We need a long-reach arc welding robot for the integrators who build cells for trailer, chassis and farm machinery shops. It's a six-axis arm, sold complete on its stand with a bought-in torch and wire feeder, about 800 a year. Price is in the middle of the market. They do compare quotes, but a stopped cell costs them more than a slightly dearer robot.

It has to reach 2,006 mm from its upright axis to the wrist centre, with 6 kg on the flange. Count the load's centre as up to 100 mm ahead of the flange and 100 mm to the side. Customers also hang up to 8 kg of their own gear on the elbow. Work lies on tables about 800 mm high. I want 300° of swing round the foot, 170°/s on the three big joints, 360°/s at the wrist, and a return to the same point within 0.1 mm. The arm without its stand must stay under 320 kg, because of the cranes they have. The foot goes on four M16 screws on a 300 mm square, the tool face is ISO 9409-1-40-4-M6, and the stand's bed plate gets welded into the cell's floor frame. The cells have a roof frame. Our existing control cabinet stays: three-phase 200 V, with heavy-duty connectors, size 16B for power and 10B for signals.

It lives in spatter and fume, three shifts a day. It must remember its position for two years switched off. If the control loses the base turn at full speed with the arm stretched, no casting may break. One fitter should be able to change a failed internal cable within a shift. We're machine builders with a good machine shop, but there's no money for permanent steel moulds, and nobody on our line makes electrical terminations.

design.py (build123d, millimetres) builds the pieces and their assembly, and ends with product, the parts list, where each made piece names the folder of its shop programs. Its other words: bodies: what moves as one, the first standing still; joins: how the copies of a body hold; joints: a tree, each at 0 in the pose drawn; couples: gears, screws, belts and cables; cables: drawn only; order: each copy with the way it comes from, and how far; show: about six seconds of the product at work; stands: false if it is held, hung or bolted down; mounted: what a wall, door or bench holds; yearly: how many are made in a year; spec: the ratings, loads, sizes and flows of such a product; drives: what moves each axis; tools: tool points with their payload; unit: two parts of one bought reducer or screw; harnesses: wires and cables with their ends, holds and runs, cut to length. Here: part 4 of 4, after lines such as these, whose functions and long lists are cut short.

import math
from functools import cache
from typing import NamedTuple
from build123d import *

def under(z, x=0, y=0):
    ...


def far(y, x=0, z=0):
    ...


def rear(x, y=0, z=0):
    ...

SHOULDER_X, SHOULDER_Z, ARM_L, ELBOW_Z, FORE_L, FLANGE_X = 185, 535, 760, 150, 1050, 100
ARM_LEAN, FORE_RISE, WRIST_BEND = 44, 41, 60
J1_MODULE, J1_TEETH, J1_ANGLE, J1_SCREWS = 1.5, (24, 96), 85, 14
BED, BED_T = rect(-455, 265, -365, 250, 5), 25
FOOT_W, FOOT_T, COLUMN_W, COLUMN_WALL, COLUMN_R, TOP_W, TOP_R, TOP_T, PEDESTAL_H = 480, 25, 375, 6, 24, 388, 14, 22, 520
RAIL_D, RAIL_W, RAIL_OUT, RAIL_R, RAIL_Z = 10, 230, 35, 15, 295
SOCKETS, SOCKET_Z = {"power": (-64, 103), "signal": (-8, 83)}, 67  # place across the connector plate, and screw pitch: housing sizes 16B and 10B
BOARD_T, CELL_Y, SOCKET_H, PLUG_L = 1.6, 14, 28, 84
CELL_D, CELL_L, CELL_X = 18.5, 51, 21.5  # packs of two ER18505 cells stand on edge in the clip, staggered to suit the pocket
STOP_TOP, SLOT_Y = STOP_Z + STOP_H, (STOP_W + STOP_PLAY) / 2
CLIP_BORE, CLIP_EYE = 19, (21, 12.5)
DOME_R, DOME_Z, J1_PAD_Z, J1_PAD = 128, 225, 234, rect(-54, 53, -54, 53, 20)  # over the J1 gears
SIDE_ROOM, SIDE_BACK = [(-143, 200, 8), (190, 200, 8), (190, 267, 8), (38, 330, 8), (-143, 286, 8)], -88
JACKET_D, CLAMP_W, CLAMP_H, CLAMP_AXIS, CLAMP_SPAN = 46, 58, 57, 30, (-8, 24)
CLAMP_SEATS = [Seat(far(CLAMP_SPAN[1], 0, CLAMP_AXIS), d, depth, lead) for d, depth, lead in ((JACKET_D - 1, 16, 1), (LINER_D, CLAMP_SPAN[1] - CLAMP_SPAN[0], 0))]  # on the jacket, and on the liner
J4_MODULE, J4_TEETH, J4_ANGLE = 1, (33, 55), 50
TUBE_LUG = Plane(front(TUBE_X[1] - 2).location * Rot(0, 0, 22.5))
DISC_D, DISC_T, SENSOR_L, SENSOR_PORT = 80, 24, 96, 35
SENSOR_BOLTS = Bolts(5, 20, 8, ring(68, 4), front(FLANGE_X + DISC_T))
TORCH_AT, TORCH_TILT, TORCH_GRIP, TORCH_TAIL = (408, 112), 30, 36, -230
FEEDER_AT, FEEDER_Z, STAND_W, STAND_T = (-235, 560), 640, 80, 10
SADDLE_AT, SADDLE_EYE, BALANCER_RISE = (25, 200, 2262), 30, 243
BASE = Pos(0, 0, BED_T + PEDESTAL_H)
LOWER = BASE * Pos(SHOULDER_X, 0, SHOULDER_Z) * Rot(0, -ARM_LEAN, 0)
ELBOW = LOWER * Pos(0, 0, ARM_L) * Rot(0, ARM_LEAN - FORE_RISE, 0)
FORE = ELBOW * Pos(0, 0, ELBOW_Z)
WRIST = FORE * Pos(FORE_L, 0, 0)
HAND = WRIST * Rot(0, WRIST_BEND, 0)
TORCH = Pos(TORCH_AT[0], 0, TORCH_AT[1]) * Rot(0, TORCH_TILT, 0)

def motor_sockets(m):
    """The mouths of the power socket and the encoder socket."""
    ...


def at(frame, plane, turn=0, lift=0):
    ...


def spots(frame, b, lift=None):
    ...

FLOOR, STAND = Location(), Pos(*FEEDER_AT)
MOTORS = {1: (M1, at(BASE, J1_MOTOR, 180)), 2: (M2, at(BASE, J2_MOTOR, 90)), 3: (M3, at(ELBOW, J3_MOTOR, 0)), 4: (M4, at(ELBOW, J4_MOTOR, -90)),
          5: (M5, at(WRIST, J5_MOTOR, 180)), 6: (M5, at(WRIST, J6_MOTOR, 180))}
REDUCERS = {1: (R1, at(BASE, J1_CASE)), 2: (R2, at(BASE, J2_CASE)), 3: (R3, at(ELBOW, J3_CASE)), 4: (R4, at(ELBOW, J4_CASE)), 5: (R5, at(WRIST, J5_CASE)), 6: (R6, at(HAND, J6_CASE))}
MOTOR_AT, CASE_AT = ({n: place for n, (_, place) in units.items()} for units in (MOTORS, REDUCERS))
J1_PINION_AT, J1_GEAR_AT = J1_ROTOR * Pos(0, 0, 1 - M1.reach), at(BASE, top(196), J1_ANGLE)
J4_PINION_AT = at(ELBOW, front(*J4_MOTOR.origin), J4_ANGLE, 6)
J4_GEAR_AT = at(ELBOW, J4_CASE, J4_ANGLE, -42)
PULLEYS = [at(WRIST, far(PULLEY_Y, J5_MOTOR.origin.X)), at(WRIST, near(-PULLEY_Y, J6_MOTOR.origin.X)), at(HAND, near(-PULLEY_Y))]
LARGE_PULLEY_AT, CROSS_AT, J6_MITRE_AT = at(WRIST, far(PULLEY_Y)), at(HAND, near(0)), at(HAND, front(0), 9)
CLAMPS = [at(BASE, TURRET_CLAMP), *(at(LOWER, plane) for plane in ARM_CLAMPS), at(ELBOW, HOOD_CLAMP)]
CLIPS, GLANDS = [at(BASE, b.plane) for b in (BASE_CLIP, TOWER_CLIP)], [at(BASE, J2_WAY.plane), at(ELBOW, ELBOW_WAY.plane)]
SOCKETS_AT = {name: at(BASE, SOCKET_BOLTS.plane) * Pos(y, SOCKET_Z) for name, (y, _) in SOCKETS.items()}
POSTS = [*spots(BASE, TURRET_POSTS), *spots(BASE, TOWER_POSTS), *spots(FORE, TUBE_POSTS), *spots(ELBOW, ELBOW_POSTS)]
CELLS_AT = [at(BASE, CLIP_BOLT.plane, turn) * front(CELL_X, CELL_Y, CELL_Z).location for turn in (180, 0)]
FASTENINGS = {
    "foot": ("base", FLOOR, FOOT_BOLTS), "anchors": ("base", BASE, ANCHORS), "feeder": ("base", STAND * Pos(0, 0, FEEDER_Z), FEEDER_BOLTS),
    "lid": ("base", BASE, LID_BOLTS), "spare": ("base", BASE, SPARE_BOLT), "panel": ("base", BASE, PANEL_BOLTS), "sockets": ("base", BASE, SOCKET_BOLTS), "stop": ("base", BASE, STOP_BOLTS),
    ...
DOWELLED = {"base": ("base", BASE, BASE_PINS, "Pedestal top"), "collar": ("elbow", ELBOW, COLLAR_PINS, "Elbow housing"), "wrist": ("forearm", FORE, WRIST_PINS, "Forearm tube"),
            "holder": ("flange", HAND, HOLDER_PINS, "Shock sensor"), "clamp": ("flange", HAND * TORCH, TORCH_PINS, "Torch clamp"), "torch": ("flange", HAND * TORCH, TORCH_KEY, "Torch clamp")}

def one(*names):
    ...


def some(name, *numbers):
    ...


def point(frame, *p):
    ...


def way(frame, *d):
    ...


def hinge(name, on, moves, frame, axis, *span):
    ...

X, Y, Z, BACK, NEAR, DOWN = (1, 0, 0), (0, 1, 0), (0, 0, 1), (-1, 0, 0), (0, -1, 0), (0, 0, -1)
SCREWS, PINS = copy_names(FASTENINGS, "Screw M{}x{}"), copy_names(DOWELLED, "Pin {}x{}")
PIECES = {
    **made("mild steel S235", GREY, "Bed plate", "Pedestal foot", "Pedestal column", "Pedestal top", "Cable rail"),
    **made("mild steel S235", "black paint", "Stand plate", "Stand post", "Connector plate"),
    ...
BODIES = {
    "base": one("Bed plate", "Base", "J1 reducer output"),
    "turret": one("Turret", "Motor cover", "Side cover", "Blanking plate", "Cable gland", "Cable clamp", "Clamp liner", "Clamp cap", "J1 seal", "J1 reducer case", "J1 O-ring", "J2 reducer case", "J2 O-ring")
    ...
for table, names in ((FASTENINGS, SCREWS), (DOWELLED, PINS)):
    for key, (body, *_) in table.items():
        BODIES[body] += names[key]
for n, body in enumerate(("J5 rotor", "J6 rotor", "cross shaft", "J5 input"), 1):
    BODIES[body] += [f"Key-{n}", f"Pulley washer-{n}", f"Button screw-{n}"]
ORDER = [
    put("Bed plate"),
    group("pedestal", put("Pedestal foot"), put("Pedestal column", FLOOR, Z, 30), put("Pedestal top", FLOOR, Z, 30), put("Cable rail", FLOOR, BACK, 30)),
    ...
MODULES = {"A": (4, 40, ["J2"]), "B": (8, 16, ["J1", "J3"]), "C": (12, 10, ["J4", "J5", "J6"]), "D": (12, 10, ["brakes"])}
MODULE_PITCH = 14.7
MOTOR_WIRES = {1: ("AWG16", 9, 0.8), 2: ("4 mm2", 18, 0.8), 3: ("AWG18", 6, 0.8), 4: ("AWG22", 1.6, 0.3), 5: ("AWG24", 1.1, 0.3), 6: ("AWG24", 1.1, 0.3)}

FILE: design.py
# Each motor's power plug and encoder plug. The phases are switched from the amplifiers' DC bus, so every power plug is of the 600 V class
MOTOR_PLUGS = {1: ("Mega-Fit 2x3", "Micro-Fit 2x4"), 2: ("M23 6", "M12 8"), 3: ("M17 6", "M12 8"), 4: ("M12 power 6", "M8 8"), 5: ("Micro-Fit 2x3", "DF11 2x4"), 6: ("Micro-Fit 2x3", "DF11 2x4")}
ENCODER_CORES = (("5V J{}", "red", 0.1), ("0V J{}", "black", 0.1), ("SD+ J{}", "blue", 0.02), ("SD- J{}", "violet", 0.02), ("SCREEN J{}", "grey", 0))
BATTERY_LEADS = {6: ("VBAT", "orange"), 7: ("GND", "brown")}
ENCODER_CABLES = ((0.14, 4.7), (0.08, 4), (0.08, 4))  # mm2 and diameter in each harness; J6 loses 3% of its 5 V
LEADS = {"m": 6, "e": max(BATTERY_LEADS)}
ARM_EARTH_WIRE, TUBE_EARTH_WIRE = "AWG18 PTFE flex green-yellow", "AWG16 PTFE flex green-yellow"
# Three harnesses, each finished and tested on a board, meet in latched 600 V plug pairs behind the side cover and under the elbow's hood.
# No two pairs in one place are alike: plug, motors or encoders, axes, place, and the leads' lengths before and behind. The earth wires take the poles that are left.
TURRET_PAIRS = {name: (by, kind, axes, at(BASE, rear(5, y, z)), leads) for name, by, kind, axes, y, z, leads in (
    ("motor 3", "Mini-Fit 2x4", "m", (3,), -92, DOME_Z + 6, (90, 160)), ("motors 4-6", "Micro-Fit 2x9", "m", (4, 5, 6), -118, DOME_Z + 5, (115, 145)),
    ("encoders 3-4", "Micro-Fit 2x7", "e", (3, 4), -156, SIDE_ROOM[0][1] + 5, (155, 140)), ("encoders 5-6", "Micro-Fit 2x8", "e", (5, 6), -183, SIDE_ROOM[0][1] + 5, (180, 140)))}
ELBOW_PAIRS = {name: (by, kind, (5, 6), at(ELBOW, under(185, x, -102), 90), leads) for name, by, kind, x, leads in (
    ("wrist motors", "Mini-Fit 2x7", "m", 190, (90, 70)), ("wrist encoders", "Micro-Fit 2x7", "e", 243, (115, 75)))}


def end(copy, by, place, **more):
    return {"on": copy, "by": by, "at": point(place, 0, 0, 0), "out": way(place, *Z), "row": way(place, *X), **more}


def hold(frame, where, along, **how):
    return {**how, "at": point(frame, *where), "along": way(frame, *along)}


def via(frame, *points):
    return [point(frame, *p) for p in points]


J1_LOOP = via(BASE, (-70, -92, 22), (0, -102, 22), (70, -62, 22), (88, 5, 22), (55, 52, 22), (12, 36, 34), (0, 0, 80), (0, 0, 170), (0, 0, 290), (-35, -10, 338))
J2_LOOP, J3_LOOP = via(BASE, (155, -174, 375), (184, -168, 445), (182, -162, 515), (143, -160, 578)), via(LOWER, (-25, -154, 640), (-16, -147, 728), (70, -139, 800))


def motor_ends(*axes, **more):
    return {f"{key}{n}": end(f"J{n} {part}-1", by, MOTOR_AT[n] * plane.location, keyed="each lead reaches its own motor only", **more)
            for n in axes for key, part, by, plane in zip("me", ("stator", "encoder"), MOTOR_PLUGS[n], motor_sockets(MOTORS[n][0]))}


def pair_ends(pairs, copy, mates=None):
    """The halves on the supply's side, or those that mate with that harness."""
    return {name: end(copy, by, place * Rot(180, 0, 0), mates=f"{mates}.{name}") if mates else end(copy, by, place) for name, (by, _, _, place, _) in pairs.items()}


def pair_runs(pairs, side, held_at):
    return [[name, leads[side], held_at] for name, (*_, leads) in pairs.items()]


def pole(stage, kind, n, k):
    """Where lead k of axis n's motor ("m") or encoder ("e") ends at a stage: 0 is the base's sockets, 1 the turret, 2 the elbow, 3 the wrist."""
    if n <= 2 * stage:
        return f"{kind}{n}.{k}"
    if stage:
        return next(f"{name}.{LEADS[kind] * axes.index(n) + k}" for name, (_, carries, axes, *_) in (TURRET_PAIRS, ELBOW_PAIRS)[stage - 1].items() if carries == kind and n in axes)
    if kind == "e":
        return f"backup.{2 * n - 7 + k}" if k in BATTERY_LEADS else f"signal.{7 * n - 7 + k}"
    if k > 4:
        return f"power D.{2 * n - 6 + k}"
    return next(f"power {name}.{4 * axes.index(f'J{n}') + k}" for name, (_, _, axes) in MODULES.items() if f"J{n}" in axes)


def axis_wires(stage, n):
    size, amps, brake_amps = MOTOR_WIRES[n]
    brake_size = {1: "AWG16", 4: "AWG22"}.get(n, "AWG24")
    leads = ((f"U{n}", size, "red", amps), (f"V{n}", size, "white", amps), (f"W{n}", size, "black", amps), ("PE", size, "green-yellow", 0),
             (f"BK+{n}", brake_size, "yellow", brake_amps), (f"BK-{n}", brake_size, "grey", brake_amps))
    power = [[net, pole(stage, "m", n, k), pole(stage + 1, "m", n, k), f"{gauge} PTFE flex {colour}", a] for k, (net, gauge, colour, a) in enumerate(leads, 1)]
    return power + [[net, pole(stage, "e", n, k), pole(stage + 1, "e", n, k), f"AWG26 PTFE flex {colour}", 0.001] for k, (net, colour) in BATTERY_LEADS.items()]


def encoder_cable(stage, n):
    (size, d), cores = ENCODER_CABLES[stage], []
    for k, (net, colour, amps) in enumerate(ENCODER_CORES, 1):
        (start, first), (finish, second) = (pole(s, "e", n, k).split(".") for s in (stage, stage + 1))
        cores.append([net.format(n), first, second, colour, amps])
    return {"kind": f"{len(cores)}x{size} screened robot cable, two twisted pairs and the screen's drain wire", "d": d, "from": start, "to": finish, "cores": cores}


def earth_lug(copy, key, n, out):
    _, frame, b = FASTENINGS[key]
    place = spots(frame, b, 0)[n]
    return {**end(copy, "ring M5", place, after=SCREWS[key][n]), "out": out, "row": way(place, *Z)}


def gland_hold(n):
    return hold(GLANDS[n - 1], (0, 0, 6), Z, by=f"Cable gland-{n}", after=f"Cable gland-{n}")


def covered(cover, *runs):
    return [{"via": run, "cover": cover} for run in runs]


BASE_HARNESS = {
    "name": "Base", "after": "Grease nipple-2",
    "ends": {
        **{f"power {name}": end("Connector plate-1", f"heavy-duty {poles}", SOCKETS_AT["power"] * under(-10, 0, MODULE_PITCH * (k - 1.5)).location, drawn="Supply socket-1", after="@panel",
                                amps=amps, keyed="its place in the frame") for k, (name, (poles, amps, _)) in enumerate(MODULES.items())},
        "frame": end("Supply socket-1", "ferrule", SOCKETS_AT["power"] * under(-10, 0, 37).location, after="@panel"),
        "signal": end("Connector plate-1", "heavy-duty 42", SOCKETS_AT["signal"] * under(-10).location, drawn="Signal socket-1", after="@panel", amps=10),
        **{f"earth {n + 1}": earth_lug("Base-1", "earth", n, DOWN) for n in range(3)},
        "backup": {"board": "Battery board-1", "ref": "J3", "after": "Battery board-1"},
        **motor_ends(1, 2), **pair_ends(TURRET_PAIRS, "Turret-1")},
    "holds": {
        **{name: hold(place, (CLIP_EYE[0], 0, CLIP_EYE[1]), Y, by=f"Harness clip-{n}", after=f"Harness clip-{n}") for n, (name, place) in enumerate(zip(("base", "tower"), CLIPS), 1)},
        "turret": hold(BASE, (-55, -48, 260), NEAR, tie="Tie post-1"), "fork": hold(BASE, (-152, 26, 328), (0.25, 1, -0.1)), "back": hold(BASE, (40, 195, 319), X, tie="Tie post-2"),
        "gland": gland_hold(1)},
    "runs": [
        ["frame", 230, *via(BASE, (-235, 85, 40), (-185, 85, 45)), "earth 1"], ["earth 2", 115, "base"], ["earth 3", 105, "base"],
        ["fork", 122, *via(BASE, (-112, 78, 316)), "m1"], ["fork", 215, *via(BASE, (-105, 62, 335), (-65, 35, 345), (-25, 8, 372)), "e1"],
        # The wires lie loose and greased, each by itself. They go round J1 on the tray, then up its axis. The loop yields like a clock spring,
        # so that the whole 900 share the 170 degrees: the encoder cables twist by 315 degrees a metre at most, of the 427 that they bear.
        ["base", 900, *J1_LOOP, "tower"],
        *covered("braid", *([f"power {name}", 240 + 5 * k, "base"] for k, name in enumerate(MODULES)), ["signal", 230, *via(BASE, (-170, 20, 35)), "base"],
                 ["backup", 265, *via(BASE, (-240, 66, 173), (-223, 72, 155), (-223, 72, 122), (-190, 45, 60)), "base"],
                 ["tower", 94, *via(BASE, (-130, -29, 337), (-151, -6, 333)), "fork"], ["fork", 170, "gland"],
                 ["tower", 230, *via(BASE, (-140, -35, 315), (-140, -10, 270), (-95, 5, 258)), "turret"],
                 *pair_runs(TURRET_PAIRS, 0, "turret")),
        # outside the castings, a closed sleeve from gland to plug
        *covered("sleeve", ["gland", 155, *via(BASE, (-35, 217, 318)), "back"], ["back", 205, *via(BASE, (140, 175, 325), (185, 155, 370)), "m2"],
                 ["back", 235, *via(BASE, (140, 225, 335), (185, 245, 400)), "e2"])],
    "wires": [["PE", "frame.1", "earth 1.1", "4 mm2 PTFE green-yellow"], ["PE", "earth 2.1", "motor 3.7", ARM_EARTH_WIRE], ["PE", "earth 3.1", "motor 3.8", TUBE_EARTH_WIRE],
              *(wire for n in MOTORS for wire in axis_wires(0, n))],
    "cables": [encoder_cable(0, n) for n in MOTORS]}
ARM_HARNESS = {
    "name": "Arm", "after": SCREWS["J3 output"][0],
    "ends": {**pair_ends(TURRET_PAIRS, "Turret-1", "Base"), "earth": earth_lug("Lower arm-1", "arm earth", 0, way(LOWER, *DOWN)),
             **motor_ends(3, 4), "e4": motor_ends(4, exit=way(ELBOW, *BACK))["e4"], **pair_ends(ELBOW_PAIRS, "Elbow housing-1")},
    "holds": {**{f"clamp {n}": hold(place, (0, 0, CLAMP_AXIS), Y, by=f"Clamp liner-{n}", after=f"Clamp liner-{n}") for n, place in enumerate(CLAMPS, 1)}, "gland": gland_hold(2)},
    "runs": [
        *pair_runs(TURRET_PAIRS, 1, "clamp 1"), ["clamp 2", 185, "earth"], *pair_runs(ELBOW_PAIRS, 0, "clamp 4"),
        # the loops over J2 and J3 are set in their clamps, with the joint run to both ends
        *covered("sleeve", ["clamp 1", 456, *J2_LOOP, "clamp 2"], ["clamp 3", 448, *J3_LOOP, "clamp 4"]),
        *covered("braid", ["clamp 2", 362, "clamp 3"], ["clamp 4", 290, *via(ELBOW, (222, -108, 135), (226, -60, 128), (226, 15, 118), (205, 48, 127)), "gland"]),
        *covered("sleeve", ["gland", 230, *via(ELBOW, (115, 90, 85), (160, 100, 30), (135, 100, 0)), "m3"], ["gland", 170, *via(ELBOW, (95, 68, 85), (109, 35, 70)), "m4"],
                 ["gland", 265, *via(ELBOW, (100, 115, 85), (135, 155, 35), (110, 160, 0)), "e3"],
                 ["gland", 325, *via(ELBOW, (50, 65, 120), (-3, 35, 165), (-10, 28, 205), (10, 28, 232)), "e4"])],
    "wires": [["PE", "motor 3.7", "earth.1", ARM_EARTH_WIRE], ["PE", "motor 3.8", "wrist motors.13", TUBE_EARTH_WIRE], *(wire for n in (3, 4, 5, 6) for wire in axis_wires(1, n))],
    "cables": [encoder_cable(1, n) for n in (3, 4, 5, 6)]}
# J4 twists 440 of this harness along its axis, by 410 degrees a metre, of the 501 that its encoder cables bear.
WRIST_HARNESS = {
    "name": "Wrist", "after": "Tie post-3",
    "ends": {**pair_ends(ELBOW_PAIRS, "Elbow housing-1", "Arm"), "earth": earth_lug("Forearm tube-1", "tube earth", 0, way(at(FORE, TUBE_LUG), -0.5, -1, 0)), **motor_ends(5, 6, after="@wrist")},
    "holds": {"elbow": hold(POSTS[3], (5, -9, 24), Z, tie="Tie post-4"), "wrist": hold(POSTS[2], (0, 10, 30), Z, tie="Tie post-3")},
    "runs": [
        *pair_runs(ELBOW_PAIRS, 1, "elbow"), ["elbow", 600, *via(ELBOW, (200, -35, 210), (205, -12, 168), (250, 0, 150), (385, 0, 150)), "wrist"],
        ["wrist", 130, *via(POSTS[2], (-12, -25, 20), (-14, -8, 55)), "earth"], ["wrist", 90, "m6"], ["wrist", 115, *via(WRIST, (-300, 22, 0)), "e6"],
        ["wrist", 190, *via(WRIST, (-290, 10, 24), (-249, 12, 29), (-215, 2, 15)), "m5"], ["wrist", 230, *via(WRIST, (-290, 10, -24), (-249, 12, -29), (-218, -15, -15)), "e5"]],
    "wires": [["PE", "wrist motors.13", "earth.1", TUBE_EARTH_WIRE], *(wire for n in (5, 6) for wire in axis_wires(2, n))],
    "cables": [encoder_cable(2, n) for n in (5, 6)]}


def cell_lead(n, length, *over_cells):
    return {"name": f"Cell {n}", "after": f"Cell-{n}",
            "ends": {"cell": end(f"Cell-{n}", "lead", CELLS_AT[n - 1] * Pos(0, CELL_D)), "plug": {"board": "Battery board-1", "ref": f"J{n}", "keyed": "the cells are alike"}},
            "runs": [["cell", length, *via(BASE, *over_cells, *((4 * n - 267, side, STOP_TOP + 6) for side in (-32, 28))), "plug"]],
            "wires": [[f"CELL{n}", "cell.1", "plug.1", "AWG26 red", 0.001], ["GND", "cell.2", "plug.2", "AWG26 black", 0.001]]}


def supply_cable(n, name, piece, poles, kind, d, amps, offset):
    """From the base's plug, behind the pedestal's rail, and along the floor toward the controller."""
    side, r = -SOCKETS[name][0], d / 2
    lead = [[-480, side, 560], [-430, side, 475], [-285, 30 + offset, 400], [-COLUMN_W / 2 - 16, 20 + offset, RAIL_Z], [-262 - offset, -45, 130],
            [-280 - offset, 10, BED_T + d], [-285 - offset, 110, BED_T + r + 2], [-300 - offset, 250, BED_T + r + 2], [-342 - offset, 480, r]]
    return {"name": f"Supply {n}",
            "ends": {"plug": end(f"{piece} socket-1", f"heavy-duty {poles[0]}", SOCKETS_AT[name] * Pos(0, 0, SOCKET_H + PLUG_L), drawn=f"{piece} plug-1", amps=poles[1], keyed="the housings differ in size"),
                     "cabinet": {"by": "open", "at": [-345 - offset, 700, r], "out": NEAR}},
            "runs": [["plug", 1555, *lead, "cabinet"]], "cables": [{"kind": kind, "d": d, "from": "plug", "to": "cabinet", "amps": amps}]}


SENSOR_LEAD = {
    "name": "Shock sensor",
    "ends": {"sensor": end("Shock sensor-1", "lead", at(HAND, SENSOR_BOLTS.plane, SENSOR_PORT) * far(48, 0, 58).location), "torch": end("Torch body-1", "lead", HAND * TORCH * under(-18.7, -200).location)},
    "runs": [["sensor", 180, "torch"]],
    "cables": [{"kind": "2x0.25 cable", "d": 5, "from": "sensor", "to": "torch", "cores": [["SHOCK+", "1", "1", "brown", 0.02], ["SHOCK-", "2", "2", "blue", 0.02]]}]}
HARNESSES = [BASE_HARNESS, ARM_HARNESS, WRIST_HARNESS, cell_lead(1, 150, (-281, -70, 171), (-271, -50, 178.5)), cell_lead(2, 150, (-229, -45, 172), (-240, -39, 175)), SENSOR_LEAD,
             supply_cable(1, "power", "Supply", (36, MODULES["A"][1]), "ready-made motor cable", 20, MOTOR_WIRES[2][1], 11),
             supply_cable(2, "signal", "Signal", (42, 10), "ready-made encoder cable", 16, 0.6, -11)]

TORCH_CABLE = [["base", point(STAND, 125, 0, FEEDER_Z + 340), Z], ["base", [-95, 450, 1360], [0, -0.4, 1]], ["base", [-105, 290, 1900], [-0.1, -0.3, 1]],
               ["base", [-115, 210, 2150], [0.25, -0.2, 1]], ["base", point(Pos(*SADDLE_AT), -38, 0, 0), X], ["base", point(Pos(*SADDLE_AT), 38, 0, 0), X],
               ["base", [175, 175, 2140], [0.35, -0.1, -1]], ["base", [375, 150, 1895], X], ["forearm", [501, 130, 2125], [0.05, 0, 1]], ["forearm", [472, 120, 2410], [-0.15, -0.1, 1]],
               ["flange", [490, 50, 2580], [0.6, -0.55, 0.6]], ["flange", point(HAND * TORCH, TORCH_TAIL, 0, 0), way(HAND * TORCH, *X)]]
FEEDER_LEAD = [["base", point(STAND, 125, 40, FEEDER_Z + 300), Z], ["base", [-75, 540, 1480], [-0.1, -0.2, 1]], ["base", [-140, 470, 1570], [-1, -0.4, -0.4]], ["base", [-332, 450, 1385], BACK],
               ["base", [-500, 450, 1720], [-0.15, 0, 1]], ["base", [-532, 450, 2200], Z], ["base", [-440, 450, 2368], X], ["base", [-140, 370, 2285], [1, -0.5, -0.3]], ["base", [-30, 205, 2257], [1, -0.7, 0]]]
# J3's loop is full enough to span the 423 between its cuffs with the elbow stretched
CUFFS = [point(place, 0, CLAMP_SPAN[1] - CLAMP_SEATS[0].depth, CLAMP_AXIS) for place in CLAMPS]
JACKETS = [[["turret", CUFFS[0], way(CLAMPS[0], *Y)], ["turret", point(BASE, 194, -166, 475), Z], ["lower arm", CUFFS[1], way(CLAMPS[1], *NEAR)]],
           [["lower arm", CUFFS[2], way(CLAMPS[2], *Y)], ["lower arm", point(LOWER, -32, -156, 680), way(LOWER, 0.1, 0, 1)], ["elbow", CUFFS[3], way(CLAMPS[3], *NEAR)]]]
WELD_PATH = [((-23, 43, 31, -92, -83, 27), 1.3, False), ((-25, 49, 30, -92, -86, 22), 0.4, False), ((-15, 43, 42, -45, -90, 5), 0.8, True), ((0, 41, 46, 0, -91, 0), 0.8, True),
             ((15, 43, 42, 45, -90, -5), 0.8, True), ((25, 49, 30, 92, -86, -22), 0.8, True), ((23, 43, 31, 92, -83, -27), 0.3, False), ((0, 0, 0, 0, 0, 0), 1.2, False)]

product = {
    "name": "FD-V6L arc welding robot",
    "yearly": 800,
    "pieces": PIECES,
    "bodies": BODIES,
    "joins": [
        # fillet welds, MAG
        *([f"{a}-1", "Pedestal column-1", "weld"] for a in ("Pedestal foot", "Pedestal top", "Cable rail")), *([a, "Stand post-1", "weld"] for a in some("Stand plate", 1, 2)),
        # tubes and sleeve are 0.08 tight; seals and pins are sold oversize; pressed bearing rings sit 0 to 0.02 tight
        *([*one(a, b), "press"] for a, b in (
            ("J1 cable tube", "Base"), ("J4 cable tube", "Elbow housing"), ("Seal sleeve", "Forearm tube"),
            ("J1 seal", "Turret"), ("J4 seal", "Seal collar"), ("J4 tube seal", "J4 reducer output"), ("Cross shaft seal", "Bevel housing"),
            ("Pinion bearing inner", "J4 pinion"), ("Wrist bearing inner", "Bevel housing"), ("J6 bearing inner", "J6 reducer input"), ("Dowel", "Tool flange"))),
        *([pin, f"{DOWELLED[key][3]}-1", "press"] for key, pins in PINS.items() for pin in pins),
        *([f"Mitre pin-{n}", part, "press"] for n, shaft in enumerate(one("Cross shaft", "J6 reducer input"), 1) for part in (shaft, f"Mitre gear-{n}")),
        *([bush, f"J{n} cable tube-1", "press"] for n in (1, 4) for bush in some(f"J{n} bush", 1, 2)),
        *([f"Clamp liner-{n}", f"Cable clamp-{n}", "clamp"] for n in range(1, len(CLAMPS) + 1)),
        # these outer rings slide in, wet with retaining compound
        [*one("J6 bearing outer", "Wrist body"), "glue"], *([outer, "Bevel housing-1", "glue"] for outer in some("Cross bearing outer", 1, 2)),
        *([inner, "Cross shaft-1", "press"] for inner in some("Cross bearing inner", 1, 2)),
        *([c, "Cell clip-1", "snap"] for c in some("Cell", 1, 2)), ["Port cap-1", "Connector plate-1", "snap"], ["Cable saddle-1", "Balancer-1", "linked"]],
    "joints": [
        hinge("J1", "base", "turret", CASE_AT[1], DOWN, -170, 170), hinge("J2", "turret", "lower arm", LOWER, Y, -100 + ARM_LEAN, 155 + ARM_LEAN),
        hinge("J3", "lower arm", "elbow", ELBOW, Y, -170 - ARM_LEAN + FORE_RISE, 65 - ARM_LEAN + FORE_RISE), hinge("J4", "elbow", "forearm", CASE_AT[4], Z, -180, 180),
        hinge("J5", "forearm", "wrist", WRIST, Y, -140 - WRIST_BEND, 140 - WRIST_BEND), hinge("J6", "wrist", "flange", CASE_AT[6], Z, -360, 360),
        hinge("J1 input", "turret", "J1 input", J1_GEAR_AT, Z), hinge("J1 rotor", "turret", "J1 rotor", MOTOR_AT[1], Z),
        hinge("J2 rotor", "turret", "J2 rotor", MOTOR_AT[2], Z), hinge("J3 rotor", "elbow", "J3 rotor", MOTOR_AT[3], Z),
        hinge("J4 input", "elbow", "J4 input", J4_GEAR_AT, Z), hinge("J4 rotor", "elbow", "J4 rotor", J4_PINION_AT, Z),
        hinge("J5 input", "forearm", "J5 input", LARGE_PULLEY_AT, Z), hinge("J5 rotor", "forearm", "J5 rotor", PULLEYS[0], Z),
        hinge("J6 input", "wrist", "J6 input", J6_MITRE_AT, Z), hinge("cross shaft", "wrist", "cross shaft", CROSS_AT, Z), hinge("J6 rotor", "forearm", "J6 rotor", PULLEYS[1], Z)],

    "couples": [
        *({"follows": follower, "drive": f"J{n}", "ratio": sign * REDUCERS[n][0].ratio, "between": one(f"J{n} reducer input", f"J{n} reducer output"), "unit": True}
          for n, follower, sign in ((1, "J1 input", -1), (2, "J2 rotor", 1), (3, "J3 rotor", -1), (4, "J4 input", -1), (5, "J5 input", -1), (6, "J6 input", -1))),
        {"follows": "J1 rotor", "drive": "J1 input", "ratio": -J1_TEETH[1] / J1_TEETH[0], "between": one("J1 pinion", "J1 centre gear")},
        {"follows": "J4 rotor", "drive": "J4 input", "ratio": -J4_TEETH[1] / J4_TEETH[0], "between": one("J4 pinion", "J4 gear")},
        {"follows": "J5 rotor", "drive": "J5 input", "between": one("Pulley", "Large pulley"), "belt": "J5 belt-1"},
        {"follows": "cross shaft", "drive": "J6 input", "ratio": -1, "between": some("Mitre gear", 1, 2)},
        {"follows": "J6 rotor", "drive": "cross shaft", "between": some("Pulley", 2, 3), "belt": "J6 belt-1"}],
    # motor torque x ratio x 0.8 (cycloidal) or 0.7 (strain wave); peaks are held to what the reducer bears
    "drives": [{"joint": f"J{n}", "by": one(f"J{n} stator", f"J{n} rotor"), "rated": rated, "peak": peak, "speed": speed, "brake": True, **({"with": "J5"} if n == 6 else {})}
               for n, rated, peak, speed in ((1, 560, 1680, 195), (2, 1100, 3000, 200), (3, 385, 1029, 200), (4, 37, 110, 420), (5, 16.5, 39, 420), (6, 11, 23, 620))],
    "tools": [{"on": "Tool flange-1", "at": point(HAND, FLANGE_X, 0, 0), "payload_kg": 6}],
    "cables": [{"d": d, "finish": "black rubber", "through": through} for d, through in ((28, TORCH_CABLE), (23, FEEDER_LEAD), *((JACKET_D, jacket) for jacket in JACKETS))],
    "harnesses": HARNESSES,
    "order": ORDER,
    "show": [{"move": {f"J{n}": angle for n, angle in enumerate(pose, 1)}, "seconds": seconds, "steady": welding} for pose, seconds, welding in WELD_PATH],
    "stands": False,
    "mounted": one("Bed plate", "Stand plate", "Balancer"),
    "spec": {"grams": 273000 + 195000, "volts": 200, "watts": 5900, "mates": [["Base-1", "holes 300"], ["Tool flange-1", "PCD 40"]]},
}
